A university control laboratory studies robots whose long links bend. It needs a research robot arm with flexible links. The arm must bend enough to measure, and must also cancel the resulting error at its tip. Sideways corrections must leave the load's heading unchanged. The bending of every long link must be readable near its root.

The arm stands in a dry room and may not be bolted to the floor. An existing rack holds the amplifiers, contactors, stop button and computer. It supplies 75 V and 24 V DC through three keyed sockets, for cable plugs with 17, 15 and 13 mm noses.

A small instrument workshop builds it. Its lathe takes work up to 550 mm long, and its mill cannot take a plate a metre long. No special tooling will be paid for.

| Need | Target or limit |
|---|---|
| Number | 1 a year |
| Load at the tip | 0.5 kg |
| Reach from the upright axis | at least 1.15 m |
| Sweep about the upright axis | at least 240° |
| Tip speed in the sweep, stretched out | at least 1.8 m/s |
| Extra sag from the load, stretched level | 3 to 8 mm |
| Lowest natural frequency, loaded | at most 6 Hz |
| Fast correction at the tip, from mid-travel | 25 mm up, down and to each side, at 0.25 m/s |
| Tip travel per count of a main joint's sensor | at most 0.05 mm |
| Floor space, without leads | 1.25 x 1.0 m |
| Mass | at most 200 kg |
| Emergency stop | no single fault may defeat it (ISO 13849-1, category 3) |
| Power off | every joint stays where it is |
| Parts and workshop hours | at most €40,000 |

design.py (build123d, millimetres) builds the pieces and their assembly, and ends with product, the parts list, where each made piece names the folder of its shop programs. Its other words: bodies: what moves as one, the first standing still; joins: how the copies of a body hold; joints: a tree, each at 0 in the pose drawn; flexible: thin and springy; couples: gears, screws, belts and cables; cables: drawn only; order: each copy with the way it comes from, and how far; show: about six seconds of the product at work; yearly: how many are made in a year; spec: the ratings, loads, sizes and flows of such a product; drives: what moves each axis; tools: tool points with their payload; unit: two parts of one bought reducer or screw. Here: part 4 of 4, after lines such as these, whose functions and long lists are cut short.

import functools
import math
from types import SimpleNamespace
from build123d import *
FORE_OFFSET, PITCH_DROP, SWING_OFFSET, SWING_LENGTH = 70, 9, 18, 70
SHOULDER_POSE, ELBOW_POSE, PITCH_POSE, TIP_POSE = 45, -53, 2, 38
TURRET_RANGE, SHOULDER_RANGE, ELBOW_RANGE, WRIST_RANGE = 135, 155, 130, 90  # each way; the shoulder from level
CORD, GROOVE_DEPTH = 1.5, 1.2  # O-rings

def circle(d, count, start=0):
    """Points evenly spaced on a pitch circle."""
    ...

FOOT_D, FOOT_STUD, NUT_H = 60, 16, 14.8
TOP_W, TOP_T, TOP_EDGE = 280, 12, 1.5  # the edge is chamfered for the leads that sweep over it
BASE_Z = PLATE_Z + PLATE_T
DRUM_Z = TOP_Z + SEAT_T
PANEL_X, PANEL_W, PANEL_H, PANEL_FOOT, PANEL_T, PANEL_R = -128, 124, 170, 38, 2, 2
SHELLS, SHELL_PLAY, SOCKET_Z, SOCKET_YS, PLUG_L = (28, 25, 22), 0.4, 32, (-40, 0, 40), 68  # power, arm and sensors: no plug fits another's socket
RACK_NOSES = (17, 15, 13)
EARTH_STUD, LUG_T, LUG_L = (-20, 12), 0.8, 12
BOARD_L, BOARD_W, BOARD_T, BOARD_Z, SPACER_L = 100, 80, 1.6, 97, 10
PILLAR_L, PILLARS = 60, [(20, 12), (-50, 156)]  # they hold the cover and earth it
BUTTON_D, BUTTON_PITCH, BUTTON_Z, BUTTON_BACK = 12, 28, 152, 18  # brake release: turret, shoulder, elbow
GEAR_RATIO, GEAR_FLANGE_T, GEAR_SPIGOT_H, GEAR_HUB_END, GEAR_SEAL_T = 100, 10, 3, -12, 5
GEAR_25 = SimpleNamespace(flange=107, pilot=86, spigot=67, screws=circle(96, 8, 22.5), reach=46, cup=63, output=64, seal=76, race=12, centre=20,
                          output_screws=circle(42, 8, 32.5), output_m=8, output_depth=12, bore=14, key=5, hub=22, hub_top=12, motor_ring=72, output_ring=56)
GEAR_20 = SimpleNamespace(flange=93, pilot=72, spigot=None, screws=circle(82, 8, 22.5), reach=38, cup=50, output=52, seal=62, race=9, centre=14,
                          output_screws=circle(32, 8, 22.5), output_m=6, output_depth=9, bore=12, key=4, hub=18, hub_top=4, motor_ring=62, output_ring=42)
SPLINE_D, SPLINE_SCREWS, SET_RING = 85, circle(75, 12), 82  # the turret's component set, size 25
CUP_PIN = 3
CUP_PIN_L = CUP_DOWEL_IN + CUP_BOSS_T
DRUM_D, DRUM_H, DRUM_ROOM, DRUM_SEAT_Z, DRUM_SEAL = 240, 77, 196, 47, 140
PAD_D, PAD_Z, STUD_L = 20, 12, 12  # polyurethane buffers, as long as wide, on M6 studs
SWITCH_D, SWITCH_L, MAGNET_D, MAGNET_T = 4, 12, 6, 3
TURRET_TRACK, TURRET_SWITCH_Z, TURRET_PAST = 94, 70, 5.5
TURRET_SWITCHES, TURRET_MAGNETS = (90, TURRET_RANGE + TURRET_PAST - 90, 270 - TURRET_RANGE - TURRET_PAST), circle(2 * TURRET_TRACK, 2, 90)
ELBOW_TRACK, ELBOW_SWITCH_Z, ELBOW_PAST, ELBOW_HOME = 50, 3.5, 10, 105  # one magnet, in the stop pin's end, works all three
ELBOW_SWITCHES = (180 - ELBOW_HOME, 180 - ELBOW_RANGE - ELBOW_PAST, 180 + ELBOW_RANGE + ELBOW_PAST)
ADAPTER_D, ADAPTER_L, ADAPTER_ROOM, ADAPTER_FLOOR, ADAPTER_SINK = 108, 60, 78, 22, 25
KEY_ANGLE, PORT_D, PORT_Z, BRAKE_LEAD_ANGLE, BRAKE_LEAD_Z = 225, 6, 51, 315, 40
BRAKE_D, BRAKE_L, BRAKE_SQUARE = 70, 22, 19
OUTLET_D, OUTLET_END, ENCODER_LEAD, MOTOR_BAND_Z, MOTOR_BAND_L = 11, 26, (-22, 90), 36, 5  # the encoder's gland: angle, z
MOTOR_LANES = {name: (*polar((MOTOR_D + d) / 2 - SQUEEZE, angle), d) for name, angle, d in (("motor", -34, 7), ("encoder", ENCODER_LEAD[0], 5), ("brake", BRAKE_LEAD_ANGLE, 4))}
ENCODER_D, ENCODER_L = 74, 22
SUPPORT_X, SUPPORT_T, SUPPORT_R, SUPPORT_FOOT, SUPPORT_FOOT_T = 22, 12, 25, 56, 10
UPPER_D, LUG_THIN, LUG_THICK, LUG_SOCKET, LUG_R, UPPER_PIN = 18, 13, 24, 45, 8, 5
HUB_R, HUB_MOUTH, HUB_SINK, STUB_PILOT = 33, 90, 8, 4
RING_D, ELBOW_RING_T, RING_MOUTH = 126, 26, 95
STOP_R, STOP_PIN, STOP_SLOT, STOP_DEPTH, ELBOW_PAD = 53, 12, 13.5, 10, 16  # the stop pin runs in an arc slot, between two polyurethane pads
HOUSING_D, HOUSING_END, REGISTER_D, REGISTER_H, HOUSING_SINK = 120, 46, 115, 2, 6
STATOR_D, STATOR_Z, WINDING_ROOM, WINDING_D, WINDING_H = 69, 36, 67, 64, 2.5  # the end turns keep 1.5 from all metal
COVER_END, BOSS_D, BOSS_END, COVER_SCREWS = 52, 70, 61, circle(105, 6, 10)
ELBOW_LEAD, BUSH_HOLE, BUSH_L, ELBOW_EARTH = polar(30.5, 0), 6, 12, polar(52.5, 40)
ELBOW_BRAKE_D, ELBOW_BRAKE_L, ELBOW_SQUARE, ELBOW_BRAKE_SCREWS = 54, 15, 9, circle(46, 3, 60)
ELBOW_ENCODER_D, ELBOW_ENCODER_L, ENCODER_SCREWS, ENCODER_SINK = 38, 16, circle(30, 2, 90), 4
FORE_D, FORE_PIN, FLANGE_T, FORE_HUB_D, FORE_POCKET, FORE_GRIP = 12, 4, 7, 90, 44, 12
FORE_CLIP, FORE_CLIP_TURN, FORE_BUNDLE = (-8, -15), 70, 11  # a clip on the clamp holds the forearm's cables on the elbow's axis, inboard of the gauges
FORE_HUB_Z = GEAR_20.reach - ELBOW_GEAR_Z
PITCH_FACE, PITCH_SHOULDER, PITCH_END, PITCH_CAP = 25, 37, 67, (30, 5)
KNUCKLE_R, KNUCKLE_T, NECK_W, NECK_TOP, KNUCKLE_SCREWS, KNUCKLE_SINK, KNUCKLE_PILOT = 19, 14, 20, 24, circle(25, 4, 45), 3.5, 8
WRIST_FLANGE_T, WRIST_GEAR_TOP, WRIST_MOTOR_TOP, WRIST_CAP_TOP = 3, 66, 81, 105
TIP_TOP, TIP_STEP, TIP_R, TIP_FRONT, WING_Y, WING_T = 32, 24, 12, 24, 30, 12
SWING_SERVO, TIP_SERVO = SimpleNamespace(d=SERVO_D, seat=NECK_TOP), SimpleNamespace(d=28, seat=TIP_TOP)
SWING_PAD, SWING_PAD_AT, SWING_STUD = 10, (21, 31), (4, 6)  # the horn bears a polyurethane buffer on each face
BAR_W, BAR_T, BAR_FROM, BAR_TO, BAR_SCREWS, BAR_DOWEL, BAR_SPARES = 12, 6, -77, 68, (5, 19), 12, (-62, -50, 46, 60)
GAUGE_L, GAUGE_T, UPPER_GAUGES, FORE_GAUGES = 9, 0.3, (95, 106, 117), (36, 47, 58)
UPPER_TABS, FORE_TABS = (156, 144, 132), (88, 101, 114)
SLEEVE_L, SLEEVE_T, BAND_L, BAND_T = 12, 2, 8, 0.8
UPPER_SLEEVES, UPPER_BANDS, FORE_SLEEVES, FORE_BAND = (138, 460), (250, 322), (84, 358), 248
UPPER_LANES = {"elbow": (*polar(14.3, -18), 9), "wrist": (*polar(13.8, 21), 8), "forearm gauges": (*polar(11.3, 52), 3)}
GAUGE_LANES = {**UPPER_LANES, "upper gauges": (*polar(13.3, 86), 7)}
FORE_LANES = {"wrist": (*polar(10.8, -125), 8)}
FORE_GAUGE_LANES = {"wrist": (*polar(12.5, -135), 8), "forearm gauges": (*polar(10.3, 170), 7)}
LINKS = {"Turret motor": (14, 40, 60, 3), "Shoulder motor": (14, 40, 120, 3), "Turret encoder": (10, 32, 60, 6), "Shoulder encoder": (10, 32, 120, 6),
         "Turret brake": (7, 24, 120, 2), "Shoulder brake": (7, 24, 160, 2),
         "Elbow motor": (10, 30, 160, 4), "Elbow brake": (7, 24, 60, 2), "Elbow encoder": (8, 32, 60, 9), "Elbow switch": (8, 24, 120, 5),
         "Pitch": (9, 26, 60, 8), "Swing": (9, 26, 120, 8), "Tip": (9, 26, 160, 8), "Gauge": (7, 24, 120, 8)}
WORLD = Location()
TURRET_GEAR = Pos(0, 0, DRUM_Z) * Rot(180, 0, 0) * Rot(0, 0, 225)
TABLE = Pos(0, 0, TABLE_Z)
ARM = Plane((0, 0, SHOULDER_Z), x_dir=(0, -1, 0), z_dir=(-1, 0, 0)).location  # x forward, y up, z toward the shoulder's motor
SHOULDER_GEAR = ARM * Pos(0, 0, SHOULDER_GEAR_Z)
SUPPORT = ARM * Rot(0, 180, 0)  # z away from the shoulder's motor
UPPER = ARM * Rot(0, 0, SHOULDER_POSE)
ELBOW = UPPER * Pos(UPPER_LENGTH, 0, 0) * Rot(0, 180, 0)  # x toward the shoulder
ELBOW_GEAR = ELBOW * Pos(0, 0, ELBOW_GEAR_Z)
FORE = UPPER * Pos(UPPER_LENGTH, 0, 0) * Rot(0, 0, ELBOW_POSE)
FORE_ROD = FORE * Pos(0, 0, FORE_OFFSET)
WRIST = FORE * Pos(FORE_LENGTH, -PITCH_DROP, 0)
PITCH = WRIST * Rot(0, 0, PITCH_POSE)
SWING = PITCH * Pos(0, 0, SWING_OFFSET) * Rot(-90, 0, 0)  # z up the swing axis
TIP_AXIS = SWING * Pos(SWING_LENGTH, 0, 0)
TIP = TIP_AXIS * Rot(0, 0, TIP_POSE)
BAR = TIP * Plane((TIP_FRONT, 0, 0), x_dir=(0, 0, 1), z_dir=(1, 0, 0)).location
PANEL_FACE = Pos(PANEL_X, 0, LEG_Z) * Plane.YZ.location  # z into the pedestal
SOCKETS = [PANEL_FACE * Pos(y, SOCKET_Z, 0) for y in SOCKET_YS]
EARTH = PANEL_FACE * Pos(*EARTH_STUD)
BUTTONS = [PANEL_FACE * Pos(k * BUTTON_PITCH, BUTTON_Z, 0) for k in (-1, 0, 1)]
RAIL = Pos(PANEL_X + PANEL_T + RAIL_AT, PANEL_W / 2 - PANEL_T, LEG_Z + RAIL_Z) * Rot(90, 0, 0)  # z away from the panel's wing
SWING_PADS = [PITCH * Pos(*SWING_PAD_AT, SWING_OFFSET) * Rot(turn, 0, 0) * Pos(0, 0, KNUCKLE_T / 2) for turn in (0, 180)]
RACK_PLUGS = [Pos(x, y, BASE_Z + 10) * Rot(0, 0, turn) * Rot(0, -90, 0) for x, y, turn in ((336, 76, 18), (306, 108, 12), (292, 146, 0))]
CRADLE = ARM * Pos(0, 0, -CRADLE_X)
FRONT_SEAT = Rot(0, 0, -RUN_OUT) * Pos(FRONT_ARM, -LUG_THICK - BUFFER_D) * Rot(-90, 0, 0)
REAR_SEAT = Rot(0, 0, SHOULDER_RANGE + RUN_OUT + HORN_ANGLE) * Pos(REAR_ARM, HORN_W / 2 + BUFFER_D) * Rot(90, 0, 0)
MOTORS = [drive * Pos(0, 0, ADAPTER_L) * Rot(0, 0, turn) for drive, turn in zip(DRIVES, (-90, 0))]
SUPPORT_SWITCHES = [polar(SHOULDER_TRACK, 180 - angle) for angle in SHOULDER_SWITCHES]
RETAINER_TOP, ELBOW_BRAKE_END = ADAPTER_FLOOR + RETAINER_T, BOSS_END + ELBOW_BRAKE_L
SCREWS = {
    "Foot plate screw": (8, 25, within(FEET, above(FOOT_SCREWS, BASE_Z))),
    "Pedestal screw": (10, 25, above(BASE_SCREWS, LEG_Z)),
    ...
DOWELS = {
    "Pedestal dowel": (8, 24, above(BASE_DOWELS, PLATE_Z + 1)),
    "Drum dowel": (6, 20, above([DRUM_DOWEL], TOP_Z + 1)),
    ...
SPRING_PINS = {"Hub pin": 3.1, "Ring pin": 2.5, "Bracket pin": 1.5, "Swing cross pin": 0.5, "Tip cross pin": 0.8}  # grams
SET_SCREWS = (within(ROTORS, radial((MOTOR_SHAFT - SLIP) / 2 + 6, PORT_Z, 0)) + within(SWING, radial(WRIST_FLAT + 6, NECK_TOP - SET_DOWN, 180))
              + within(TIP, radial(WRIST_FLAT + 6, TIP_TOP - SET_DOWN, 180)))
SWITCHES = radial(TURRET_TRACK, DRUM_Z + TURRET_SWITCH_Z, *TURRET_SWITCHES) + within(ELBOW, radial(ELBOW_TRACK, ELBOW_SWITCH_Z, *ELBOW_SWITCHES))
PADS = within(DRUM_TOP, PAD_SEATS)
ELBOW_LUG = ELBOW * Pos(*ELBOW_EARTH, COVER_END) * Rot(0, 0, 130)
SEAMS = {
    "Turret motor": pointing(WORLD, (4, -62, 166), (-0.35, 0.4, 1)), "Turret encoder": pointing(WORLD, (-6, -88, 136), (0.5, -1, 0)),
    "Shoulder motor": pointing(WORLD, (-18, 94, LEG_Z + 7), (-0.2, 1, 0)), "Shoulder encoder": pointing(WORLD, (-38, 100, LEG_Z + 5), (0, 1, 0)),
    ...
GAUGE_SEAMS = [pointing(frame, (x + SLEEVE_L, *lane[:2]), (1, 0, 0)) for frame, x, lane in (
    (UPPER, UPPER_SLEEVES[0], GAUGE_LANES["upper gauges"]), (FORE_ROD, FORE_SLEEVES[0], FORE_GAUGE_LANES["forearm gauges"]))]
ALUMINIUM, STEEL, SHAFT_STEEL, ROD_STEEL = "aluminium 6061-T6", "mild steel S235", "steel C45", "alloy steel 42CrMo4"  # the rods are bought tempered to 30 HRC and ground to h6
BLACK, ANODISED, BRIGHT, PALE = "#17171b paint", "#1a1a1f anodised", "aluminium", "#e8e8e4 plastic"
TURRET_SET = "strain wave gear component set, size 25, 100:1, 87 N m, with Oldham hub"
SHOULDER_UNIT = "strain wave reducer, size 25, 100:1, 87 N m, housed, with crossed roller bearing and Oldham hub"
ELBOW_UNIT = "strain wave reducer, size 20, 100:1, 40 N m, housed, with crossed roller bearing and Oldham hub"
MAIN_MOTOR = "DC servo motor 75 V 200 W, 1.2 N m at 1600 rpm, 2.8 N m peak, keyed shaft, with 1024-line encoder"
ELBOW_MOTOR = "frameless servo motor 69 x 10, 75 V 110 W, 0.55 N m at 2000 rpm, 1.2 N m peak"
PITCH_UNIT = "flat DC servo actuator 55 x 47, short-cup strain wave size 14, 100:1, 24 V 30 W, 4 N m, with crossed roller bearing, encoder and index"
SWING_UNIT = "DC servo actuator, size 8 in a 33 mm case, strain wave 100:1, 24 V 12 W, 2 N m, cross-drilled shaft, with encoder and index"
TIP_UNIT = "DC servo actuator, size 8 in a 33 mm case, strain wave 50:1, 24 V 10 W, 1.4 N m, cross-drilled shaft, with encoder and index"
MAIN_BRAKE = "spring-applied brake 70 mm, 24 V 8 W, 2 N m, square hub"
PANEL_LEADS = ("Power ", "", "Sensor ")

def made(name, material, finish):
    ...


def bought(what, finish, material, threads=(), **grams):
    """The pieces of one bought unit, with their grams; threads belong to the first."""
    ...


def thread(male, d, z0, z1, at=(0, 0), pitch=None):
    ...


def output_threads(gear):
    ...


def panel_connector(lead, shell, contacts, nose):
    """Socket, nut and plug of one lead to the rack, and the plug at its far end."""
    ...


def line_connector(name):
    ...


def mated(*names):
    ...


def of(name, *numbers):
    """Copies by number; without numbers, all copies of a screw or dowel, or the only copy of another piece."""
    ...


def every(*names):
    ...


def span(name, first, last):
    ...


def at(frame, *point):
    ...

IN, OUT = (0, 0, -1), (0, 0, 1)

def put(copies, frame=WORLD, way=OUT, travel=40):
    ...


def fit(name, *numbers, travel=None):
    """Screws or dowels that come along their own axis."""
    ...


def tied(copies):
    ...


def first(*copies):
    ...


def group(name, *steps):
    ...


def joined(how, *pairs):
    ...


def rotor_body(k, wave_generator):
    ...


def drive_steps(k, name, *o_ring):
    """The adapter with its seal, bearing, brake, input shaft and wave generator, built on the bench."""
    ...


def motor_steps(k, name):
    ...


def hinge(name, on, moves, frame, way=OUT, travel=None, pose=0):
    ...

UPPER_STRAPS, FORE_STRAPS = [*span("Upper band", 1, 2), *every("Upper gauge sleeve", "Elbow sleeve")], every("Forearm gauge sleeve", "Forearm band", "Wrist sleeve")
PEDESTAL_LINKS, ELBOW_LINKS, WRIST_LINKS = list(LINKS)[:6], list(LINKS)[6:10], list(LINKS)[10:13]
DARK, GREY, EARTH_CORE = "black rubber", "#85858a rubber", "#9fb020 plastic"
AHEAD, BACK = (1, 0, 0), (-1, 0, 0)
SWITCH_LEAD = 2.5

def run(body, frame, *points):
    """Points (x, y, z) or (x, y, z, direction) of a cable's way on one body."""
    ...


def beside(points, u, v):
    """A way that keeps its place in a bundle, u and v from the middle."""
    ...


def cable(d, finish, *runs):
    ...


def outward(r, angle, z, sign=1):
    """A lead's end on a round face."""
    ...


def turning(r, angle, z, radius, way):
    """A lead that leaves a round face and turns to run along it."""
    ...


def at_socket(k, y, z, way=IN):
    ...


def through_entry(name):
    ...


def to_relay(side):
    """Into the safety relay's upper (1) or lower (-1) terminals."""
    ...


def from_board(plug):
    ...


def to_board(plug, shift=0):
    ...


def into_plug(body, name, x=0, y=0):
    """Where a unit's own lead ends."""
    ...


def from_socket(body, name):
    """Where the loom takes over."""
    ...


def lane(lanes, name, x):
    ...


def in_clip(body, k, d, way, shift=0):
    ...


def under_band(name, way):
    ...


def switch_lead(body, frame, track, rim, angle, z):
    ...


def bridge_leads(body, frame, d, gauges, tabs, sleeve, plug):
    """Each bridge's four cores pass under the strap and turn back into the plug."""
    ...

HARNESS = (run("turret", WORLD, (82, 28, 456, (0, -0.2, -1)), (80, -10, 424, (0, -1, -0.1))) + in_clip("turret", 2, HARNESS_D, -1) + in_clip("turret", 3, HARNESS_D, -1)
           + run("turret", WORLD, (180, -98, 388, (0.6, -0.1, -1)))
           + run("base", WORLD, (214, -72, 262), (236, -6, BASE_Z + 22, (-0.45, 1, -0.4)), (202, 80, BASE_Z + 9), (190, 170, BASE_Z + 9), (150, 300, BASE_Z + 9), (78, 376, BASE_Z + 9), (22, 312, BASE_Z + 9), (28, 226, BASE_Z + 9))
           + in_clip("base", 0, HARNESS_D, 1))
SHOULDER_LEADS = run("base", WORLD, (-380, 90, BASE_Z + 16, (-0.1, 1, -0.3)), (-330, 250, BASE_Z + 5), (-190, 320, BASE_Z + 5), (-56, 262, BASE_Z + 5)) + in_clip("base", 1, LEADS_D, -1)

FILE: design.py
HARNESS_PLACES = {"elbow": (0, -4.3), "wrist": (0, 4.5), "forearm gauges": (-5.8, 3.4), "upper gauges": (-6.3, 0.2), 0: (5.6, 3.2), 1: (6.4, 0.6), 2: (5.8, -2)}
LEAD_PLACES = {"motor": (-0.5, -2.8), "encoder": (-1.5, 3.4), "brake": (3.2, 2.4)}


def in_harness(name):
    return beside(HARNESS, *HARNESS_PLACES[name])


def shoulder_lead(name):
    return beside(SHOULDER_LEADS, *LEAD_PLACES[name])


def along_upper_rod(name):
    return run("upper link", UPPER, lane(UPPER_LANES, name, UPPER_SLEEVES[1] + SLEEVE_L), lane(UPPER_LANES, name, UPPER_SLEEVES[0]))


def elbow_branch(y, z):
    return run("upper link", UPPER, (UPPER_SLEEVES[1] + SLEEVE_L, UPPER_LANES["elbow"][0] + y, UPPER_LANES["elbow"][1] + z, BACK))


def wrist_branch(y, z):
    return run("forearm", FORE_ROD, (FORE_SLEEVES[1] + SLEEVE_L, FORE_LANES["wrist"][0] + y, FORE_LANES["wrist"][1] + z, BACK))


RACK_LOOPS = [[(-715, 30, 14), (-818, 135, 6), (-905, 430, 6), (-822, 830, 6)], [(-700, 48, 24), (-798, 142, 6), (-888, 430, 6), (-806, 824, 6)], [(-660, 84, 46), (-745, 235, 6), (-820, 480, 6), (-772, 806, 6)]]
CABLES = [
    # turret motor, encoder and brake
    cable(7, GREY, run("base", MOTORS[0], (*MOTOR_LANES["motor"][:2], OUTLET_END, OUT)), into_plug("base", "Turret motor")),
    cable(7, GREY, from_socket("base", "Turret motor"), run("base", WORLD, (18, -62, 113), (2, -42, 98)), through_entry("turret motor"), at_socket(1, -3, -3)),
    cable(5, DARK, run("base", MOTORS[0], outward(ENCODER_D / 2 + 5, *ENCODER_LEAD)), run("base", WORLD, (-43, -91, 156), (-27, -130, 154), (-3, -128, 142)), into_plug("base", "Turret encoder")),
    cable(5, DARK, from_socket("base", "Turret encoder"), run("base", WORLD, (-24, -41, 133)), through_entry("turret encoder"), at_socket(1, -7, 3.5)),
    cable(4, DARK, run("base", TURRET_GEAR, outward(BRAKE_D / 2, BRAKE_LEAD_ANGLE, BRAKE_LEAD_Z), outward(ADAPTER_D / 2 + 1, BRAKE_LEAD_ANGLE, BRAKE_LEAD_Z)),
          run("base", WORLD, (-75, -17, 261), (-54, -54, 244)), into_plug("base", "Turret brake")),
    cable(4, DARK, from_socket("base", "Turret brake"), run("base", WORLD, (-34, -58, 153), (-32, -34, 142)), through_entry("turret brake"), to_board("brakes", -5)),
    # shoulder motor, encoder and brake
    cable(7, GREY, run("turret", MOTORS[1], (*MOTOR_LANES["motor"][:2], OUTLET_END, OUT)), under_band("motor", 1), run("turret", WORLD, (-200, -52, 440), (-232, -66, 392, (-0.8, 0.2, -1))),
          shoulder_lead("motor"), into_plug("base", "Shoulder motor")),
    cable(7, GREY, from_socket("base", "Shoulder motor"), run("base", WORLD, (-2, 20, 93), (-16, -7, 105)), through_entry("shoulder motor"), at_socket(1, 4.5, -5)),
    cable(5, DARK, run("turret", MOTORS[1], *turning(ENCODER_D / 2 + 5, *ENCODER_LEAD, 17, -1)), under_band("encoder", -1),
          run("turret", WORLD, (-135, -58, 456), (-156, -82, 436), (-226, -72, 392, (-0.8, 0.2, -1))), shoulder_lead("encoder"), into_plug("base", "Shoulder encoder")),
    cable(5, DARK, from_socket("base", "Shoulder encoder"), run("base", WORLD, (-20, 32, 98), (-14, 2, 118), (-26, -13, 128)), through_entry("shoulder encoder"), at_socket(1, 8.5, 0.5)),
    cable(4, DARK, run("turret", SHOULDER_GEAR, outward(BRAKE_D / 2, BRAKE_LEAD_ANGLE, BRAKE_LEAD_Z), *turning(ADAPTER_D / 2 + 1, BRAKE_LEAD_ANGLE, BRAKE_LEAD_Z, 14, 1)),
          under_band("brake", 1), run("turret", WORLD, (-196, -44, 432), (-226, -60, 390, (-0.8, 0.2, -1))),
          shoulder_lead("brake"), into_plug("base", "Shoulder brake")),
    cable(4, DARK, from_socket("base", "Shoulder brake"), run("base", WORLD, (-18, 39, 123), (-18, 1, 132), (-32, -13, 138)), through_entry("shoulder brake"), to_board("brakes")),
    # elbow, wrist and gauge cables: along the hub's lug below its rib, then over the support cheek
    cable(9, DARK, along_upper_rod("elbow"), run("upper link", UPPER, (83, 18, -12, BACK), (58, 17, -17), (38, 12, -30, (-1, -0.15, -1))), in_harness("elbow"),
          run("base", WORLD, (31, 61, 92), (5, 7, 105)), through_entry("elbow"), at_socket(2, -4.5, -3.5)),
    cable(8, GREY, run("forearm", FORE_ROD, lane(FORE_LANES, "wrist", FORE_SLEEVES[1] + SLEEVE_L), lane(FORE_LANES, "wrist", FORE_BAND),
                     *(lane(FORE_GAUGE_LANES, "wrist", FORE_SLEEVES[0] + x) for x in (SLEEVE_L, 0)), (59, -14, -5), (28, -12, 16)),
          in_clip("forearm", 4, FORE_BUNDLE, 1, -1.5), run("forearm", FORE_ROD, (-41, 9, 40, (-0.4, 0.1, 1))),  # the clip is on the elbow's axis; the arch has slack for its whole range
          run("upper link", ELBOW, (126, 58, -128, (0.5, 0.1, 1)), (102, 16, -18, (0.8, -0.3, 1))), along_upper_rod("wrist"), run("upper link", UPPER, (89, 21, 1, BACK), (61, 25, -10), (41, 25, -31)),
          in_harness("wrist"), run("base", WORLD, (18, 70, 105), (-12, 29, 113)), through_entry("wrist"), at_socket(2, 4.5, -3.5)),
    cable(3, GREY, run("forearm", FORE_ROD, lane(FORE_GAUGE_LANES, "forearm gauges", FORE_SLEEVES[0]), (68, -11, 5), (45, -3, 14)), in_clip("forearm", 4, FORE_BUNDLE, 1, 4),
          run("forearm", FORE_ROD, (-26, 17, 32, (-0.3, 0.1, 1))), run("upper link", ELBOW, (104, 24, -106, (0.5, 0, 1)), (106, 6, -24)),
          along_upper_rod("forearm gauges"), run("upper link", UPPER, (86, 19, 6, BACK), (35, 30, -10), (19, 28, -56)),
          in_harness("forearm gauges"), run("base", WORLD, (9, 77, 113), (-24, 28, 130)), through_entry("forearm gauges"), at_socket(3, -2, -3)),
    cable(3, GREY, run("upper link", UPPER, lane(GAUGE_LANES, "upper gauges", UPPER_SLEEVES[0]), (108, 11, 12), (84, 16, 6, BACK), (31, 28, -19), (22, 4, -40)),
          in_harness("upper gauges"), run("base", WORLD, (5, 81, 107), (-27, 35, 129)), through_entry("upper gauges"), at_socket(3, 2, -3)),
    # the bridges, and the forearm screen's strap to its hub
    *bridge_leads("upper link", UPPER, UPPER_D, UPPER_GAUGES, UPPER_TABS, UPPER_SLEEVES[0], GAUGE_LANES["upper gauges"]),
    *bridge_leads("forearm", FORE_ROD, FORE_D, FORE_GAUGES, FORE_TABS, FORE_SLEEVES[0], FORE_GAUGE_LANES["forearm gauges"]),
    cable(3, "#c8c8cc plastic", run("forearm", FORE_ROD, (FORE_SLEEVES[0], 2, -7.6, BACK), (67, 5, -20)), run("forearm", FORE, (STOP_R + 2, 5.5, FORE_HUB_Z + FLANGE_T, IN))),
    # elbow motor, earth, brake, encoder and switches, and the elbow cable's four tails
    cable(4, DARK, run("upper link", ELBOW, (*ELBOW_LEAD, HOUSING_END + WINDING_H, OUT), (*ELBOW_LEAD, BOSS_END + 1, OUT), (47, -2, 81), (72, -3, 65)), into_plug("upper link", "Elbow motor")),

    cable(2, EARTH_CORE, run("upper link", ELBOW_LUG, (-LUG_L, 0, 1, BACK)), run("upper link", ELBOW, (66, 8, 57)), into_plug("upper link", "Elbow motor", 0, 3)),
    cable(2.5, DARK, run("upper link", ELBOW, outward(ELBOW_BRAKE_D / 2, 30, BOSS_END + 9), (46, 24, 76), (76, 24, 74)), into_plug("upper link", "Elbow brake")),
    cable(3, DARK, run("upper link", ELBOW, outward(ELBOW_ENCODER_D / 2, 0, ELBOW_BRAKE_END + 9), (62, 12, 98), (100, 28, 108)), into_plug("upper link", "Elbow encoder")),
    *(cable(SWITCH_LEAD, DARK, switch_lead("upper link", ELBOW, ELBOW_TRACK, RING_D / 2, angle, ELBOW_SWITCH_Z), run("upper link", ELBOW, *way), into_plug("upper link", "Elbow switch", *place))
      for angle, place, way in zip(ELBOW_SWITCHES, circle(3.2, 3), ([(28, 70, 3), (60, 50, 1)], [(61, 44, 5)], [(62, -42, -2), (68, -14, -16), (68, 24, -15), (70, 38, -6)]))),
    cable(4.5, DARK, from_socket("upper link", "Elbow motor"), elbow_branch(-1, -2)),
    cable(2.5, DARK, from_socket("upper link", "Elbow brake"), run("upper link", ELBOW, (113, 15, 14)), elbow_branch(2.5, -2.5)),
    cable(3, DARK, from_socket("upper link", "Elbow encoder"), run("upper link", ELBOW, (111, 21, 19)), elbow_branch(3, 0.3)),
    cable(3, DARK, from_socket("upper link", "Elbow switch"), elbow_branch(0.5, 2)),
    # wrist: a lead of eight cores to each actuator, and the wrist cable's three tails; those of swing and tip hang in a loop
    cable(4, DARK, run("forearm", WRIST, outward(PITCH_CAP[0] / 2, 170, PITCH_END + 3)), run("forearm", FORE_ROD, (553, 13, -4), (510, 13, -2), (470, 8, -4)), into_plug("forearm", "Pitch")),
    cable(4, DARK, run("swing link", SWING, outward(SWING_SERVO.d / 2, 112, 54), (-20, 50, 44), (-30, 58, 18)), run("forearm", FORE_ROD, (518, -22, -66)), into_plug("forearm", "Swing")),
    cable(4, DARK, run("swing link", TIP_AXIS, outward(TIP_SERVO.d / 2, 170, 68)), run("swing link", SWING, (35, 10, 57), (16, 28, 50), (-4, 54, 40), (-22, 64, 14)), run("forearm", FORE_ROD, (524, -30, -62)), into_plug("forearm", "Tip")),
    *(cable(4, DARK, from_socket("forearm", name), run("forearm", FORE_ROD, *way), wrist_branch(*place))
      for name, way, place in zip(WRIST_LINKS, ([], [(410, -8, -12)], [(420, -12, -5)]), ((2.4, -0.6), (-1.2, -2.6), (-1.6, 1.4)))),
    # each upright actuator's loop to its encoder, and the wire that bonds their cases
    cable(2.5, DARK, run("swing link", SWING, outward(SWING_SERVO.d / 2, 140, 98), (-24, 20, 92), (-23, 19, 78), outward(SWING_SERVO.d / 2, 140, 70, -1))),
    cable(2, DARK, run("swing link", TIP_AXIS, outward(TIP_SERVO.d / 2, -40, 102), (23, -19, 96), (24, -20, 80), outward(TIP_SERVO.d / 2, -40, 72, -1))),
    cable(2, DARK, run("swing link", TIP_AXIS, (0, 4, WRIST_CAP_TOP, OUT), (6, -9, 117), (10, -23, 107), outward(TIP_SERVO.d / 2, -70, 95, -1))),
    cable(1, GREY, run("swing link", SWING, outward(SWING_SERVO.d / 2, 0, 68)), run("swing link", TIP_AXIS, outward(TIP_SERVO.d / 2, 195, 68, -1))),
    # turret and shoulder switches
    *(cable(SWITCH_LEAD, DARK, switch_lead("base", WORLD, TURRET_TRACK, DRUM_D / 2, angle, DRUM_Z + TURRET_SWITCH_Z), run("base", WORLD, *way),
            beside(run("base", WORLD, (-16, 145, 300, IN), (-16, 112, 230), (0, 52, 142, (0.1, -1, -0.6)), (-4, 12, 135, (-0.7, -1, 0))), 3 * k - 3, 0),
            through_entry(f"turret switch {k}"), to_board("turret", 7.5 * k - 7.5))
      for k, (angle, way) in enumerate(zip(TURRET_SWITCHES, ([(-3, 134, 358)], [(78, 108, 365), (30, 128, 338)], [(-78, 108, 365), (-40, 126, 340)])))),
    *(cable(SWITCH_LEAD, DARK, run("turret", SUPPORT, (*switch, SUPPORT_X + SWITCH_L, OUT)), run("turret", WORLD, *way), in_harness(k)[1:],
            run("base", WORLD, *inside), through_entry(f"shoulder switch {k}"), to_board("shoulder", 7.5 * k - 7.5))
      for k, (switch, way, inside) in enumerate(zip(SUPPORT_SWITCHES, ([(56, -7, 452), (70, 13, 431)], [(54, 24, 450), (69, 15, 428)], [(52, 9, 443), (66, 8, 427)]),
                                                    ([(20, 97, 114), (-26, 27, 136)], [(27, 103, 121), (-29, 32, 138)], [(21, 99, 120), (-31, 36, 139)])))),
    # in the box: 24 V; the rack's stop buttons, reset and contactors; the safety relay's supply and the limit relay; brake control and back-off; switch signals;
    # the elbow's brake and switches; the release buttons; earth
    cable(2.5, GREY, at_socket(1, -6.5, 8.5, OUT), run("base", WORLD, (-95, -50, 138)), to_board("supply")),
    cable(4.5, GREY, at_socket(1, -1.5, 8.5, OUT), run("base", WORLD, (-88, -40, 138)), to_relay(-1)),
    cable(2.5, GREY, from_board("safety relay"), run("base", WORLD, (-99, -9, 214), (-87, -17, 245)), to_relay(1)),
    cable(2.5, GREY, at_socket(1, 4, 8, OUT), run("base", WORLD, (-99, -39, 138), (-92, -40, 181)), to_board("stop")),
    cable(3, GREY, at_socket(3, 2, 5, OUT), run("base", WORLD, (-96, 42, 144), (-95, 27, 178)), to_board("signals")),
    cable(2, GREY, at_socket(2, -4, 5, OUT), run("base", WORLD, (-95, -14, 130)), to_board("brakes", 5)),
    cable(3, GREY, at_socket(2, 3, 6, OUT), run("base", WORLD, (-97, 7, 131), (-91, 17, 154)), to_board("elbow")),
    *(cable(2, GREY, run("base", button, (0, 0, BUTTON_BACK, OUT)), run("base", WORLD, *way), to_board("buttons", 5 * k - 5))
      for k, (button, way) in enumerate(zip(BUTTONS, ([(-100, -20, 231), (-95, 4, 220)], [(-95, 8, 221)], [(-95, 24, 222)])))),
    cable(2, EARTH_CORE, at_socket(1, -3, -9.5, OUT), run("base", WORLD, (-100, -40, 100), (-101, -31, 91)), run("base", EARTH, (2 - LUG_L, 0, PANEL_T + LUG_T, IN))),
    *(cable(12, DARK, run("base", socket, (0, 0, -PLUG_L, IN)),
            run("base", WORLD, (-350, 14 * k - 14, BASE_Z + 6), (-545, 14 * k - 14, BASE_Z + 6, BACK), *loop, (-420, 986 - 14 * k, 6), (60, 1026 - 14 * k, 6), (630 - 8 * k, 826 - 12 * k, 6), (756 - 14 * k, 400, 6),
                (650 - 6 * k, 170 + 16 * k, 62), (540, 136 + 20 * k, BASE_Z + 8, BACK)), run("base", plug, (0, 0, -30, OUT), (0, 0, 0, OUT)))
      for k, (socket, plug, loop) in enumerate(zip(SOCKETS, RACK_PLUGS, RACK_LOOPS))),
]

product = {
    "name": "Flexible-link research arm",
    "yearly": 1,
    "pieces": {
        **made("Floor plate", STEEL, "#26252b paint"), **made("Foot plate", STEEL, BLACK), **made("Pedestal base", STEEL, BLACK), **made("Leg", STEEL, BLACK),
        **made("Pedestal top", STEEL, BLACK), **made("Connector panel", "steel DC01", BLACK), **made("Panel cover", "steel DC01", BLACK), **made("Interface board", "FR4", "#1d241a plastic"),
        **made("Gear plate", SHAFT_STEEL, "blackened steel"), **made("Drum", ALUMINIUM, ANODISED), **made("Outer clamp ring", STEEL, "blackened steel"), **made("Inner clamp ring", STEEL, "blackened steel"),
        **made("Turntable", ALUMINIUM, ANODISED), **made("Dog", STEEL, "blackened steel"), **made("Stop block", ALUMINIUM, ANODISED), **made("Harness carrier", STEEL, BLACK),
        **made("Turret adapter", ALUMINIUM, ANODISED), **made("Shoulder adapter", ALUMINIUM, ANODISED),
        **made("Input shaft", SHAFT_STEEL, "steel"), **made("Bearing retainer", STEEL, "blackened steel"),
        **made("Motor cheek", ALUMINIUM, ANODISED), **made("Front guard", ALUMINIUM, ANODISED), **made("Rear guard", ALUMINIUM, ANODISED), **made("Buffer cradle", ALUMINIUM, ANODISED),
        **made("Support cheek", ALUMINIUM, ANODISED), **made("Bearing housing", ALUMINIUM, ANODISED), **made("Bearing cap", STEEL, "blackened steel"), **made("Shoulder hub", ALUMINIUM, ANODISED),
        **made("Stub axle", SHAFT_STEEL, "steel"), **made("Upper rod", ROD_STEEL, "steel"), **made("Elbow ring", ALUMINIUM, ANODISED),
        **made("Elbow housing", ALUMINIUM, BRIGHT), **made("Elbow cover", ALUMINIUM, BRIGHT), **made("Rotor shaft", SHAFT_STEEL, "steel"),
        **made("Forearm hub", ALUMINIUM, BRIGHT), **made("Stop pin", "stainless steel 303", "steel"), **made("Forearm clamp", ALUMINIUM, BRIGHT), **made("Forearm rod", ROD_STEEL, "steel"),
        **made("Wrist bracket", ALUMINIUM, BRIGHT), **made("Pitch stop", ALUMINIUM, ANODISED), **made("Knuckle", ALUMINIUM, ANODISED), **made("Swing link", ALUMINIUM, BRIGHT),
        **made("Tip block", ALUMINIUM, BRIGHT), **made("Tip bar", "structural steel S355", "#3a2a1c paint"),
        **bought(TURRET_SET, "steel", "steel", Circular_spline=210, Flexspline=80, Turret_wave_generator=130),
        **bought(SHOULDER_UNIT, "blackened steel", "steel", output_threads(GEAR_25), Shoulder_gear_output=470, Shoulder_gear_housing=900, Shoulder_wave_generator=130),
        **bought(ELBOW_UNIT, "steel", "steel", output_threads(GEAR_20), Elbow_gear_output=290, Elbow_gear_housing=620, Elbow_wave_generator=70),
        **bought(MAIN_MOTOR, BLACK, "steel", Motor_stator=1800, Motor_encoder=90),
        **bought(MAIN_MOTOR, "copper", "steel", Motor_rotor=800, Motor_encoder_disc=10),
        **bought(ELBOW_MOTOR, "copper", "steel", Elbow_stator=180, Elbow_rotor=50),
        **bought(MAIN_BRAKE, "steel", "steel", Turret_brake=400, Turret_brake_disc=20, Shoulder_brake=400, Shoulder_brake_disc=20),
        **bought("spring-applied brake 54 mm, 24 V 6 W, 0.6 N m, square hub, with centring spigot and bore", BLACK, "steel", [thread(False, 2.5, ELBOW_BRAKE_L, ELBOW_BRAKE_L - 6, p) for p in ENCODER_SCREWS], Elbow_brake=170, Elbow_brake_disc=10),
        **bought("optical kit encoder 38 mm, 1024 lines, index and U V W commutation tracks, 5 V, with centring spigot and set-screw hub for a 6 mm shaft", "black plastic", "PC", Elbow_encoder=25, Elbow_encoder_disc=4),
        **bought(PITCH_UNIT, "steel", "steel", [thread(False, 3, PITCH_FACE, PITCH_FACE + 7, p) for p in KNUCKLE_SCREWS], Pitch_output=80, Pitch_servo=390),
        **bought(PITCH_UNIT, "black plastic", "PC", Pitch_encoder=10),
        **bought(SWING_UNIT, "steel", "steel", Swing_servo=190, Swing_output=20), **bought(SWING_UNIT, "black plastic", "PC", Swing_encoder=25),
        **bought(TIP_UNIT, "steel", "steel", Tip_servo=170, Tip_output=20), **bought(TIP_UNIT, "black plastic", "PC", Tip_encoder=20),
        **bought("crossed roller bearing RB11020, 110 x 160 x 20", "steel", "steel", Turret_bearing_outer=830, Turret_bearing_inner=730),
        **{f"{name} bearing {part}": {"bought": f"BEARING {number}"} for name, number in (("Input", 6003), ("Small", 6802), ("Rear", 6801)) for part in ("outer", "inner")},
        **bought("shaft seal 120 x 140 x 8", "black rubber", "rubber NBR", Turret_seal=45),
        **bought("shaft seal 64 x 76 x 5", "black rubber", "rubber NBR", Shoulder_seal=8),
        **bought("shaft seal 52 x 62 x 5", "black rubber", "rubber NBR", Elbow_seal=6),
        **bought("shaft seal 22 x 35 x 5", "black rubber", "rubber NBR", Input_seal=4), **bought("shaft seal 18 x 24 x 3", "black rubber", "rubber NBR", Rotor_seal=1),
        **{f"{name} O-ring": {"bought": f"ORING {bore}x{CORD}"} for name, bore in (
            ("Turret adapter", SET_RING), ("Shoulder adapter", GEAR_25.motor_ring), ("Shoulder hub", GEAR_25.output_ring), ("Housing", GEAR_20.motor_ring), ("Forearm hub", GEAR_20.output_ring))},
        **bought("parallel key DIN 6885 A 5 x 5 x 10", "steel", "steel", Input_key=2), **bought("parallel key DIN 6885 A 4 x 4 x 10", "steel", "steel", Rotor_key=1.4, Motor_key=1.4),
        **bought("washer 5.3 x 18 x 1.5", "steel", "steel", End_washer=3),
        **bought("levelling foot M16 x 50, pad 60", "blackened steel", "steel", [thread(True, FOOT_STUD, BASE_Z - 6, 24)], Levelling_foot=290),
        **bought("eye bolt JIS B 1168 M6", "zinc steel", "steel", [thread(True, 6, 0, -TOP_T)], Eye_bolt=18),
        **bought("Hall switch, unipolar 3.5 mT, 5 V, normally closed open collector, 4 x 12 barrel on a sheathed 2.5 mm lead, that senses sideways", "steel", "stainless steel 304", Hall_switch=1),
        **bought("Hall switch, unipolar 3.5 mT, 5 V, normally closed open collector, 4 x 12 barrel on a sheathed 2.5 mm lead, that senses ahead", "steel", "stainless steel 304", Shoulder_switch=1),
        **bought("foil strain gauge full bridge, 350 ohm, for 18 mm rod", "#b9b2a0 plastic", "polyimide", Upper_gauge=0.3),
        **bought("foil strain gauge full bridge, 350 ohm, for 12 mm rod", "#b9b2a0 plastic", "polyimide", Forearm_gauge=0.2),
        **bought("releasable silicone harness strap 12 wide, for 18 mm, with a socket's eye", "#8c8c8c plastic", "silicone", Upper_gauge_sleeve=3),
        **bought("releasable silicone harness strap 12 wide, for 18 mm", PALE, "silicone", Elbow_sleeve=3),
        **bought("releasable silicone harness strap 12 wide, for 12 mm, with a socket's eye", "#9aa0b0 plastic", "silicone", Forearm_gauge_sleeve=2),
        **bought("releasable silicone harness strap 12 wide, for 12 mm", PALE, "silicone", Wrist_sleeve=2),
        **bought("releasable silicone harness strap 8 wide, for 18 mm", "#8c8c8c plastic", "silicone", Upper_band=1), **bought("releasable silicone harness strap 8 wide, for 12 mm", PALE, "silicone", Forearm_band=0.6),
        **{piece: entry for name in LINKS for piece, entry in line_connector(name).items()},
        **bought("slit cable bush 4 x 6 x 12", "black rubber", "rubber CR", Lead_bush=0.3),
        **bought("polyurethane buffer 20 x 20, 90 Shore A, 12 J, M6 stud", "black rubber", "TPU", [thread(True, 6, 0, -STUD_L)], Pad=12),
        **bought("polyurethane buffer 25 x 25, 90 Shore A, 23 J, M6 stud", "black rubber", "TPU", [thread(True, 6, 0, -STUD_L)], Front_buffer=22),
        **bought("polyurethane buffer 25 x 25, 90 Shore A, 23 J, M6 stud", "black rubber", "TPU", [thread(True, 6, 0, -STUD_L)], Rear_buffer=22),
        **bought("polyurethane buffer 10 x 10, 90 Shore A, 1.5 J, M4 stud", "black rubber", "TPU", [thread(True, SWING_STUD[0], 0, -SWING_STUD[1])], Swing_buffer=2),
        **bought("polyurethane push-in plug for a 16 mm hole, 10 long, 90 Shore A", "black rubber", "TPU", Elbow_pad=2.5),
        **bought("lined P-clip 18 mm, M6", "blackened steel", "steel", Cable_clip=10), **bought("lined P-clip 13 mm, M6", "blackened steel", "steel", Lead_clip=8),
        **bought("lined P-clip 11 mm, M6", "blackened steel", "steel", Forearm_clip=7),
        **bought("PVC heat-shrink sleeve 19 mm, 2:1", "#9aa0b0 plastic", "PVC", Gauge_cover=1.7),
        **bought("safety relay 22.5 x 80 x 99 for a 35 mm rail, 24 V 2.5 W, category 4, two channels with cross-short detection, monitored manual reset, three force-guided safety outputs of 6 A, opens in 20 ms",
                 "#e0b400 plastic", "PA6", Safety_relay=160),
        **bought("top-hat rail 35 x 7.5, 34 long", "zinc steel", "steel", Relay_rail=12),
        **bought("shrouded momentary push button 12 mm, normally open, 48 V 2 A", "black plastic", "PA6", [thread(True, BUTTON_D, 0, 9, pitch=0.75)], Release_button=5),
        **bought("panel nut M12 x 0.75", "nickel", "brass", [thread(False, BUTTON_D, 0, 3, pitch=0.75)], Button_nut=2),
        **bought("hexagon spacer M4 x 60", "brass", "brass", [thread(False, 4, 0, PILLAR_L)], Pillar=16),
        **bought("split cable entry frame 98 x 58 with rubber inserts and strain relief for 16 cables, IP54", "black plastic", "PA6", Cable_entry=90),
        **bought("toothed earth lug M4", "tin", "brass", Earth_lug=0.4),
        "Wave washer": {"bought": "wave washer for 21 mm bearings, 1.6 high when free, 20 N", "finish": "steel", "material": "spring steel", "grams": 0.2, "flexible": True},
        **bought("cable tie 4.8 x 300", PALE, "PA6", Motor_band=2),
        **{piece: entry for lead in zip(PANEL_LEADS, SHELLS, (40, 40, 31), RACK_NOSES) for piece, entry in panel_connector(*lead).items()},
        **bought("hexagon spacer M3 x 10", "brass", "brass", [thread(False, 3, 0, SPACER_L)], Spacer=1.6),
        "Lock nut": {"bought": "ISO4032 M16", "finish": "blackened steel"}, "Magnet": {"bought": f"MAGNET {MAGNET_D}x{MAGNET_T}"},
        "Earth nut": {"bought": "ISO4032 M4"}, "Set screw": {"bought": "ISO4026 M4x6"}, "Cover screw": {"bought": "ISO7380 M4x12", "finish": "blackened steel"}, "Retainer screw": {"bought": "ISO7380 M3x6"},
        # cap screws are class 12.9; those that turn or shake, and the set screws, go in with threadlocker, which also seals the gear plate's through holes
        **{name: {"bought": f"ISO4762 M{m}x{length}", "finish": "blackened steel"} for name, (m, length, _) in SCREWS.items()},
        **bought(f"slotted spring pin ISO 8752 {CUP_PIN} x {CUP_PIN_L}, heavy duty", "blackened steel", "spring steel", Flexspline_dowel=0.3),
        **{name: {"bought": f"ISO2338 {d}x{length}"} for name, (d, length, _) in DOWELS.items() if name not in SPRING_PINS},
        **{name: {"bought": f"slotted spring pin ISO 8752 {d} x {length}, heavy duty", "finish": "steel", "material": "spring steel", "grams": SPRING_PINS[name]}
           for name, (d, length, _) in DOWELS.items() if name in SPRING_PINS},
    },
    "bodies": {
        "base": [],
        "turret": [*every("Turntable", "Turret bearing inner", "Inner clamp ring", "Inner ring screw", "Flexspline", "Flexspline screw", "Dog", "Dog screw", "Dog dowel",
                          "Motor cheek", "Front guard", "Rear guard", "Tower screw", "Guard screw", "Cheek dowel", "Support cheek", "Support screw", "Bearing housing", "Cap screw", "Small bearing outer",
                          "Shoulder gear housing", "Shoulder seal", "Shoulder brake", "Shoulder brake screw", "Motor band", "Shoulder adapter O-ring", "Shoulder adapter", "Shoulder adapter screw",
                          "Buffer cradle", "Front buffer", "Rear buffer", "Harness carrier", "Carrier screw"), *span("Flexspline dowel", 1, 4),
                   *(f"{name}-2" for name in ("Input bearing outer", "Input seal", "Bearing retainer", "Motor stator", "Motor encoder", "Lead bush")),
                   *of("Cable clip", 2, 3), *of("Clip screw", 3, 4), *span("Motor screw", 5, 8), *of("Magnet", 1, 2), *span("Shoulder switch", 1, 3)],
        "upper link": [*every("Shoulder gear output", "Shoulder hub O-ring", "Shoulder hub", "Shoulder hub screw", "Stub axle", "Small bearing inner", "Upper rod", "Pinch screw", "Hub pin", "Ring pin",
                              "Elbow ring", "Elbow gear housing", "Elbow seal", "Housing O-ring", "Elbow housing", "Housing screw", "Elbow stator", "Elbow cover", "Lead bush", "Wave washer", "Rear bearing outer",
                              "Rotor seal", "Elbow brake", "Elbow brake screw", "Elbow encoder", "Encoder screw", "Elbow earth screw"),
                       "Small bearing outer-2", "Bearing cap-1", "Earth lug-2", *span("Retainer screw", 1, 3), *span("Cover screw", 1, 6), *of("Elbow pad", 1, 2), *of("Magnet", 3, 4), *span("Hall switch", 4, 6),
                       *span("Upper gauge", 1, 3), *UPPER_STRAPS, *mated("Gauge", *ELBOW_LINKS)],
        "forearm": [*every("Elbow gear output", "Forearm hub O-ring", "Forearm hub", "Forearm hub screw", "Stop pin", "Stop screw", "Forearm clamp", "Forearm clamp screw", "Clamp pin", "Forearm rod",
                           "Wrist bracket", "Jaw screw", "Bracket pin", "Marker screw", "Pitch servo", "Pitch encoder", "Pitch servo screw", "Pitch stop", "Pitch stop screw", "Gauge cover", "Forearm clip"), "Magnet-5", "Clip screw-5",
                    *span("Forearm gauge", 1, 3), *FORE_STRAPS, "Gauge socket-2", "Gauge plug-2", *mated(*WRIST_LINKS)],
        "knuckle": [*every("Pitch output", "Knuckle", "Knuckle screw", "Swing output", "Swing cross pin"), *of("Swing buffer", 1, 2), "Set screw-3"],
        "swing link": [*every("Swing link", "Swing servo", "Swing encoder", "Tip servo", "Tip encoder", "Tip stop pin", "Servo screw")],
        "tip": [*every("Tip output", "Tip block", "Tip cross pin", "Tip bar", "Bar screw", "Bar dowel", "Weight screw"), "Set screw-4"],
        "turret rotor": [*rotor_body(1, "Turret wave generator-1"), "Turret brake disc-1"],
        "shoulder rotor": [*rotor_body(2, "Shoulder wave generator-1"), "Shoulder brake disc-1"],
        "elbow rotor": [*every("Elbow wave generator", "Rotor shaft", "Rotor key", "Rotor shaft screw", "Elbow rotor", "Rear bearing inner", "Elbow brake disc", "Elbow encoder disc"),
                        "End washer-3", "Small bearing inner-2"],
    },
    "joins": [
        *joined("weld", (span("Leg", 1, 4), ["Pedestal base-1", "Pedestal top-1"])),  # MIG, 4 mm fillets
        *joined("press", (of("Pedestal dowel"), "Floor plate-1"), (of("Drum dowel"), "Pedestal top-1"), (every("Cheek dowel", "Dog dowel"), "Turntable-1"), ("Hub pin-1", "Shoulder hub-1"),
                (span("Flexspline dowel", 1, 4), ["Turntable-1", "Flexspline-1"]),
                (every("Hub pin", "Ring pin"), "Upper rod-1"), ("Bracket pin-1", "Forearm rod-1"), ("Swing cross pin-1", "Swing output-1"), ("Tip cross pin-1", "Tip output-1"),
                ("Ring pin-1", "Elbow ring-1"), ("Clamp pin-1", "Forearm hub-1"), ("Bracket pin-1", "Wrist bracket-1"), (every("Bar dowel", "Tip cross pin"), "Tip block-1"),
                ("Swing cross pin-1", "Knuckle-1"), (of("Tip stop pin"), "Swing link-1"), (of("Elbow pad", 1, 2), "Elbow ring-1"),
                ("Stub axle-1", ["Shoulder hub-1", "Small bearing inner-1"]), (["Turret seal-1", "Turret bearing outer-1"], "Drum-1"), ("Turret bearing inner-1", "Turntable-1"),
                ("Shoulder seal-1", "Shoulder gear housing-1"), ("Elbow seal-1", "Elbow gear housing-1"),
                (["Small bearing outer-2", "Rotor seal-1"], "Elbow housing-1"), (["Small bearing inner-2", "Rear bearing inner-1"], "Rotor shaft-1"), ("Lead bush-1", "Elbow cover-1"),
                (["Lead bush-2", "Input bearing outer-2", "Input seal-2"], "Shoulder adapter-1"), (["Lead bush-3", "Input bearing outer-1", "Input seal-1"], "Turret adapter-1"),
                *((f"Input bearing inner-{k}", f"Input shaft-{k}") for k in (1, 2))),
        *joined("clamp", (["Shoulder hub-1", "Elbow ring-1"], "Upper rod-1"), (["Forearm clamp-1", "Wrist bracket-1"], "Forearm rod-1")),
        *joined("snap", ("Safety relay-1", "Relay rail-1")),
        *joined("glue", ("Elbow encoder disc-1", "Rotor shaft-1")),
        # switches are slid to their trip points and bedded in silicone, and pull out to be changed
        *joined("glue", ("Elbow stator-1", "Elbow housing-1"), ("Elbow rotor-1", "Rotor shaft-1"), (span("Upper gauge", 1, 3), "Upper rod-1"), ([*span("Forearm gauge", 1, 3), "Gauge cover-1"], "Forearm rod-1"),
                (span("Hall switch", 1, 3), "Drum-1"), (span("Shoulder switch", 1, 3), "Support cheek-1"), (span("Hall switch", 4, 6), "Elbow ring-1"),
                (of("Magnet", 1, 2), "Turntable-1"), (of("Magnet", 3, 4), "Shoulder hub-1"), ("Magnet-5", "Stop pin-1")),
        *joined("tie", ("Motor band-1", "Motor stator-2"), (UPPER_STRAPS, "Upper rod-1"), (FORE_STRAPS, "Forearm rod-1"), ("Upper gauge sleeve-1", "Gauge socket-1"), ("Forearm gauge sleeve-1", "Gauge socket-2")),
        *joined("rests", (every("Power rack plug", "Rack plug", "Sensor rack plug"), "Floor plate-1")),
    ],
    "joints": [
        hinge("turret", "base", "turret", TABLE, OUT, (-TURRET_RANGE, TURRET_RANGE)),
        hinge("shoulder", "turret", "upper link", ARM, OUT, (0, SHOULDER_RANGE), SHOULDER_POSE),
        hinge("elbow", "upper link", "forearm", FORE, OUT, (-ELBOW_RANGE, ELBOW_RANGE), ELBOW_POSE),
        # Link and tip block must clear the bracket, so the controller couples the swing's lower limit to the other two axes, with 5 degrees to spare:
        #   pitch up to   30   45   60   75   90      tip beyond 45 either way
        #   swing from   -90  -70  -50  -35  -25      -60, if that is higher
        hinge("wrist pitch", "forearm", "knuckle", PITCH * Pos(0, 0, SWING_OFFSET), OUT, (-WRIST_RANGE, WRIST_RANGE), PITCH_POSE),
        hinge("wrist swing", "knuckle", "swing link", SWING * Pos(0, 0, NECK_TOP), OUT, (-WRIST_RANGE, WRIST_RANGE)),
        hinge("tip", "swing link", "tip", TIP * Pos(0, 0, TIP_TOP), OUT, (-WRIST_RANGE, WRIST_RANGE), TIP_POSE),
        hinge("turret rotor", "base", "turret rotor", TURRET_GEAR, IN),
        hinge("shoulder rotor", "turret", "shoulder rotor", SHOULDER_GEAR),
        hinge("elbow rotor", "upper link", "elbow rotor", ELBOW_GEAR, IN),
    ],
    "couples": [{"follows": f"{joint} rotor", "drive": joint, "ratio": -GEAR_RATIO, "between": [f"{joint.title()} wave generator-1", output], "unit": True}
                for joint, output in (("turret", "Flexspline-1"), ("shoulder", "Shoulder gear output-1"), ("elbow", "Elbow gear output-1"))],
    "drives": [
        {"joint": "turret", "by": ["Motor stator-1", "Motor rotor-1"], "rated": 87, "peak": 190, "speed": 90, "brake": True},
        {"joint": "shoulder", "by": ["Motor stator-2", "Motor rotor-2"], "rated": 87, "peak": 190, "speed": 90, "brake": True},
        {"joint": "elbow", "by": ["Elbow stator-1", "Elbow rotor-1"], "rated": 40, "peak": 82, "speed": 120, "brake": True},
        {"joint": "wrist pitch", "by": ["Pitch servo-1", "Pitch output-1"], "rated": 4, "peak": 8, "speed": 240},
        {"joint": "wrist swing", "by": ["Swing servo-1", "Swing output-1"], "rated": 2, "peak": 3.5, "speed": 300},
        {"joint": "tip", "by": ["Tip servo-1", "Tip output-1"], "rated": 1.4, "peak": 2.7, "speed": 300},
    ],
    # Rails, from the rack, which holds the amplifiers, the bridge amplifiers, two contactors in series, the stop and reset buttons and the back-off key:
    #   75 V, 3.3 A rated and 8 A peak each, from their amplifiers: turret and shoulder motors by the power socket, two contacts a pole, and their own leads (1.5 mm2)
    #   75 V, 1.8 A and 4 A peak: the brushless elbow motor by the middle socket and three cores of the elbow cable (0.5 mm2); its encoder's U V W tracks commutate it from standstill
    #   24 V, 1.8 A and 3.5 A peak at the pitch, 1.2 A and 2.5 A at swing and tip, from their amplifiers: the wrist actuators by the middle socket and six cores of the wrist cable (0.25 mm2)
    #   24 V, 1.5 A, by the power socket to the board: through F1 the safety relay, the contactors' coils, K1, K2 and the three brakes (the elbow's by the elbow cable); through F2 the release buttons
    #   5 V, 0.1 A, from the board's regulator: nine Hall switches, whose outputs return by the sensor socket
    #   5 V, 0.4 A, from the counter card: six encoders, each by 5 V, 0 V, A, B, index and screen, in its own lead or its axis's cable
    #   5 V, 0.1 A, from the bridge amplifiers: six bridges by the sensor socket and a screened gauge cable to each rod (8 x 0.05 mm2), apart from the motors' cores
    #   Earth: by the power socket to the panel's stud, by a core of each main motor's lead to its frame, and by a core of the elbow cable to the lug on the elbow's cover
    # Elbow cable, 9 mm: 4 x 0.5 and 15 x 0.14 mm2, the encoder's screened. Wrist cable, 8 mm: 6 x 0.25 mm2 and three screened groups of 5 x 0.08 mm2.
    # Stop circuit: each of the safety relay's two channels runs through one pole of the stop button, one contact of the controller and one of the limit relay K1.
    #   Its first output switches the plus of one contactor, its second the minus of the other, its third the brakes' supply. Either contactor cuts all six amplifiers.
    # Start: the relay resets only when the reset button is pressed and let go, through the mirror contacts of both contactors, so a stuck button or a welded contact bars the start.
    #   Once the amplifiers hold the arm, the controller lifts the brakes by K2.
    # Stop: either channel, or a short between them, drops the relay; the contactors open and the brakes close within 45 ms, and stay so until reset.
    #   The contactors' break contacts short the three wrist motors, which damps their run into the stops.
    # Limits: K1 drops, without the controller, at any limit switch, broken lead, pulled plug or dead 5 V. The back-off key, held by hand, keeps it in and limits the amplifiers to creep speed.
    # Without drive power each release button on the panel lifts its own brake, from the rack's 24 V or a battery plugged into the power socket. Shoulder and elbow then sink, so hold the link first.
    # Homing: the main joints on their home switches; each wrist axis at a fifth of its rated torque against a stop, then back to the first index pulse.
    "cables": CABLES,
    "tools": [{"on": "Tip bar-1", "at": at(BAR, BAR_FROM, 0, BAR_T / 2), "payload_kg": 0.5}],
    "order": [
        group("floor", first("Floor plate-1"), put(span("Foot plate", 1, 4), way=IN), fit("Foot plate screw"),
              *(group(f"foot {k}", first(f"Levelling foot-{k}"), put(of("Lock nut", k))) for k in range(1, 5)), *(put([f"@foot {k}"], way=IN) for k in range(1, 5)), fit("Pedestal dowel")),
        first("@floor"),
        # the spring pins are pressed through the seated flexspline with the turntable on the anvil, so that the bearing takes no force
        group("table", first("Turntable-1"), fit("Cheek dowel"), fit("Dog dowel"), put(of("Magnet", 1, 2), way=IN, travel=10),
              put("Flexspline", way=IN), put(span("Flexspline dowel", 1, 4), way=IN, travel=50), fit("Flexspline screw")),
        group("turret", first("Drum-1"), put(every("Turret bearing outer", "Turret bearing inner"), way=IN, travel=70), put("Outer clamp ring", way=IN, travel=50), fit("Outer ring screw"),
              put("Turret seal"), put(["@table"], travel=90), put("Inner clamp ring", way=IN, travel=50), fit("Inner ring screw")),
        drive_steps(1, "turret", put("Turret adapter O-ring", TURRET_GEAR, IN, 15)),
        group("cover", first("Panel cover-1"), put("Cable entry", PANEL_FACE), fit("Entry screw")),
        group("panel", first("Connector panel-1"), put("Relay rail", RAIL), fit("Rail screw"),
              put(every("Power socket", "Socket", "Sensor socket"), PANEL_FACE, IN, 20), put(every("Power socket nut", "Socket nut", "Sensor socket nut"), PANEL_FACE, OUT, 20),
              put(span("Release button", 1, 3), PANEL_FACE, IN, 20), put(span("Button nut", 1, 3), PANEL_FACE, OUT, 20),
              put(span("Spacer", 1, 4), PANEL_FACE), fit("Earth screw"), put("Earth lug", PANEL_FACE), put("Earth nut", PANEL_FACE), fit("Spacer screw"), put("Interface board", PANEL_FACE, OUT, 60), fit("Board screw"),
              put("Safety relay", RAIL, OUT, 15), put(of("Pillar", 1, 2), PANEL_FACE), fit("Pillar screw", 1, 2), put(["@cover"], PANEL_FACE, OUT, 70), fit("Pillar screw", 3, 4)),
        group("pedestal", first("Pedestal base-1"), put(span("Leg", 1, 4)), put("Pedestal top"), put(span("Eye bolt", 1, 4)), fit("Drum dowel"), put("Gear plate"), fit("Gear plate screw"),
              put("Circular spline"), fit("Spline screw"), put(["@turret"]), fit("Drum screw"), *motor_steps(1, "turret")),
        put(["@pedestal"]), fit("Pedestal screw"), {"put": ["@panel"], "path": [[0, 0, 12], [-125, 0, 0]]}, fit("Panel screw"), put(every("Cable clip", "Lead clip")), fit("Clip screw", 1, 2),
        # the turret's switches come with the closed panel, on their leads
        *(put(of("Hall switch", k), SWITCHES[k - 1]) for k in (1, 2, 3)),
        group("stop", first("Stop block-1"), *(put(of("Pad", k), PADS[k - 1], OUT, 20) for k in (1, 2))), put(["@stop"]), fit("Stop block screw"),
        put("Motor cheek"), put("Buffer cradle"), fit("Tower screw"), put("Front buffer", CRADLE * FRONT_SEAT, OUT, 20), put("Rear buffer", CRADLE * REAR_SEAT, OUT, 20),
        group("shoulder gear", first("Shoulder gear housing-1", "Shoulder gear output-1"), put("Shoulder seal", ARM, IN, 15), put("Shoulder hub O-ring", ARM, IN, 10), put("Shoulder adapter O-ring", ARM)),
        put(["@shoulder gear"], ARM),
        drive_steps(2, "shoulder"), *motor_steps(2, "shoulder"), tied(["Motor band-1"]),
        group("elbow gear", first("Elbow gear housing-1", "Elbow gear output-1"), put("Elbow seal", ELBOW, IN, 15), put("Housing O-ring", ELBOW), put("Forearm hub O-ring", ELBOW, IN, 10)),
        group("elbow rotor", first("Rotor shaft-1"), put("Elbow rotor", ELBOW, IN)),
        group("elbow motor", first("Elbow housing-1"), put("Rotor seal", ELBOW, IN, 20), put(["Small bearing outer-2", "Small bearing inner-2"], ELBOW), put("Bearing cap", ELBOW), put(span("Retainer screw", 1, 3), ELBOW),
              put("Elbow stator", ELBOW), put(["@elbow rotor"], ELBOW), put("Rotor key", ELBOW, (1, 0, 0), 10), put("Elbow wave generator", ELBOW, IN), put(["End washer-3"], ELBOW, IN, 10), fit("Rotor shaft screw"),
              put(every("Rear bearing outer", "Rear bearing inner"), ELBOW)),
        group("elbow cover", first("Elbow cover-1"), put("Wave washer", ELBOW, IN), put("Lead bush", ELBOW)),
        group("forearm hub", first("Forearm hub-1"), fit("Clamp pin"), put("Stop pin", ELBOW), fit("Stop screw"), put(["Magnet-5"], ELBOW)),

        # every pin is pressed in, and out, on the bench with its lug on the anvil, so that no bearing takes the force
        group("hub", first("Shoulder hub-1"), put("Stub axle", SUPPORT), put(every("Small bearing outer", "Small bearing inner"), SUPPORT), put(of("Magnet", 3, 4), SUPPORT, OUT, 10)),
        group("upper link", first("Upper rod-1"), put(span("Upper gauge", 1, 3), UPPER, (-1, 0, 0), 90), put(["@hub"], UPPER, (-1, 0, 0), 55), put("Hub pin", SUPPORT), fit("Pinch screw", 1, 2),
              put("Elbow ring", UPPER, (1, 0, 0), 55), put("Ring pin", FORE), fit("Pinch screw", 3, 4),
              *(put(of("Hall switch", k), SWITCHES[k - 1]) for k in (4, 5, 6)), put(of("Elbow pad", 1, 2), FORE), put(["@elbow gear"], ELBOW), put(["@elbow motor"], ELBOW), fit("Housing screw"),
              put(["@elbow cover"], ELBOW, OUT, 50), put(span("Cover screw", 1, 6), ELBOW), put(["Earth lug-2"], ELBOW), fit("Elbow earth screw"), put(every("Elbow brake", "Elbow brake disc"), ELBOW), fit("Elbow brake screw"),
              put(every("Elbow encoder", "Elbow encoder disc"), ELBOW), fit("Encoder screw"), put(["@forearm hub"], FORE), fit("Forearm hub screw")),
        {"put": ["@upper link"], "path": [[STUB_PILOT + 1, 0, 0], [0, 0, 130]]}, fit("Shoulder hub screw"),
        group("support", first("Support cheek-1"), put(span("Shoulder switch", 1, 3), SUPPORT)),
        # the cheek is screwed down first; the housing's screws are tightened last, with the link at the middle of its range
        put(["@support"], SUPPORT), fit("Support screw"), put("Bearing housing", SUPPORT), fit("Cap screw"),
        {"put": ["Front guard-1"], "path": [[0, -6, 0], [0, 0, 9], [0, -84, 0]]}, put("Rear guard", way=(0, 1, 0), travel=15), fit("Guard screw", 1, 2), fit("Guard screw", 3, 4), put("Dog"), fit("Dog screw"),
        put("Harness carrier"), fit("Carrier screw"), put(of("Cable clip", 2, 3)), fit("Clip screw", 3, 4),
        group("forearm", first("Forearm rod-1"), put("Wrist bracket", FORE, (1, 0, 0), 55), fit("Bracket pin"), fit("Jaw screw"), fit("Marker screw"),
              put(span("Forearm gauge", 1, 3), FORE, (-1, 0, 0), 110), put("Gauge cover", FORE, (-1, 0, 0), 110), put("Forearm clamp", FORE, (-1, 0, 0), 70)),
        put(["@forearm"], FORE), fit("Forearm clamp screw"), put("Forearm clip", FORE), fit("Clip screw", 5),
        group("tip", first("Tip block-1"), fit("Bar dowel"), put("Tip bar", BAR), fit("Bar screw"), fit("Weight screw")),
        group("knuckle", first("Knuckle-1"), *(put(of("Swing buffer", k), SWING_PADS[k - 1], OUT, 10) for k in (1, 2))),
        group("swing link", first("Swing link-1"), fit("Tip stop pin"), put(every("Swing servo", "Swing output", "Swing encoder"), SWING), put(every("Tip servo", "Tip output", "Tip encoder"), SWING),
              fit("Servo screw"), put(["@tip"], SWING, IN, 50), fit("Tip cross pin", travel=26), put(["Set screw-4"], SET_SCREWS[3], OUT, 20),
              put(["@knuckle"], SWING, IN, 20), fit("Swing cross pin"), put(["Set screw-3"], SET_SCREWS[2], OUT, 15)),
        put(every("Pitch servo", "Pitch output", "Pitch encoder"), WRIST, IN), fit("Pitch servo screw"), put("Pitch stop", WRIST, IN), fit("Pitch stop screw"),
        put(["@swing link"], WRIST, IN), fit("Knuckle screw"),
        # the loom is made and tested on the bench, then strapped on and plugged in
        tied(UPPER_STRAPS), tied(FORE_STRAPS), put(mated("Gauge"), GAUGE_SEAMS[0], OUT, 20), put(["Gauge socket-2", "Gauge plug-2"], GAUGE_SEAMS[1], OUT, 20),
        *(put(mated(name), SEAMS[name], IN, 5) for name in ELBOW_LINKS + WRIST_LINKS),
        *(put(mated(name), way=way, travel=130) for name, way in zip(PEDESTAL_LINKS, 3 * [(0.3, -1, 0), (0.2, 1, 0.7)])),
        put(every("Power plug", "Plug", "Sensor plug"), PANEL_FACE, IN, 20), put(every("Power rack plug", "Rack plug", "Sensor rack plug")),
    ],
    "show": [
        {"move": {"turret": 50, "shoulder": -20, "elbow": 10, "wrist pitch": 15}, "seconds": 1.4},
        {"move": {"wrist swing": 50, "tip": -70}, "seconds": 0.6},
        {"move": {"wrist swing": -50, "tip": 50}, "seconds": 0.7},
        {"move": {"turret": -85, "shoulder": 25, "elbow": -45, "wrist pitch": 25, "wrist swing": 0, "tip": 0}, "seconds": 2},
        {"move": {"turret": 0, "shoulder": 0, "elbow": 0, "wrist pitch": 0}, "seconds": 1.4},
    ],
    "spec": {"grams": 170000, "volts": 75},  # an estimate: 50 kg of arm on 120 kg of plate
}
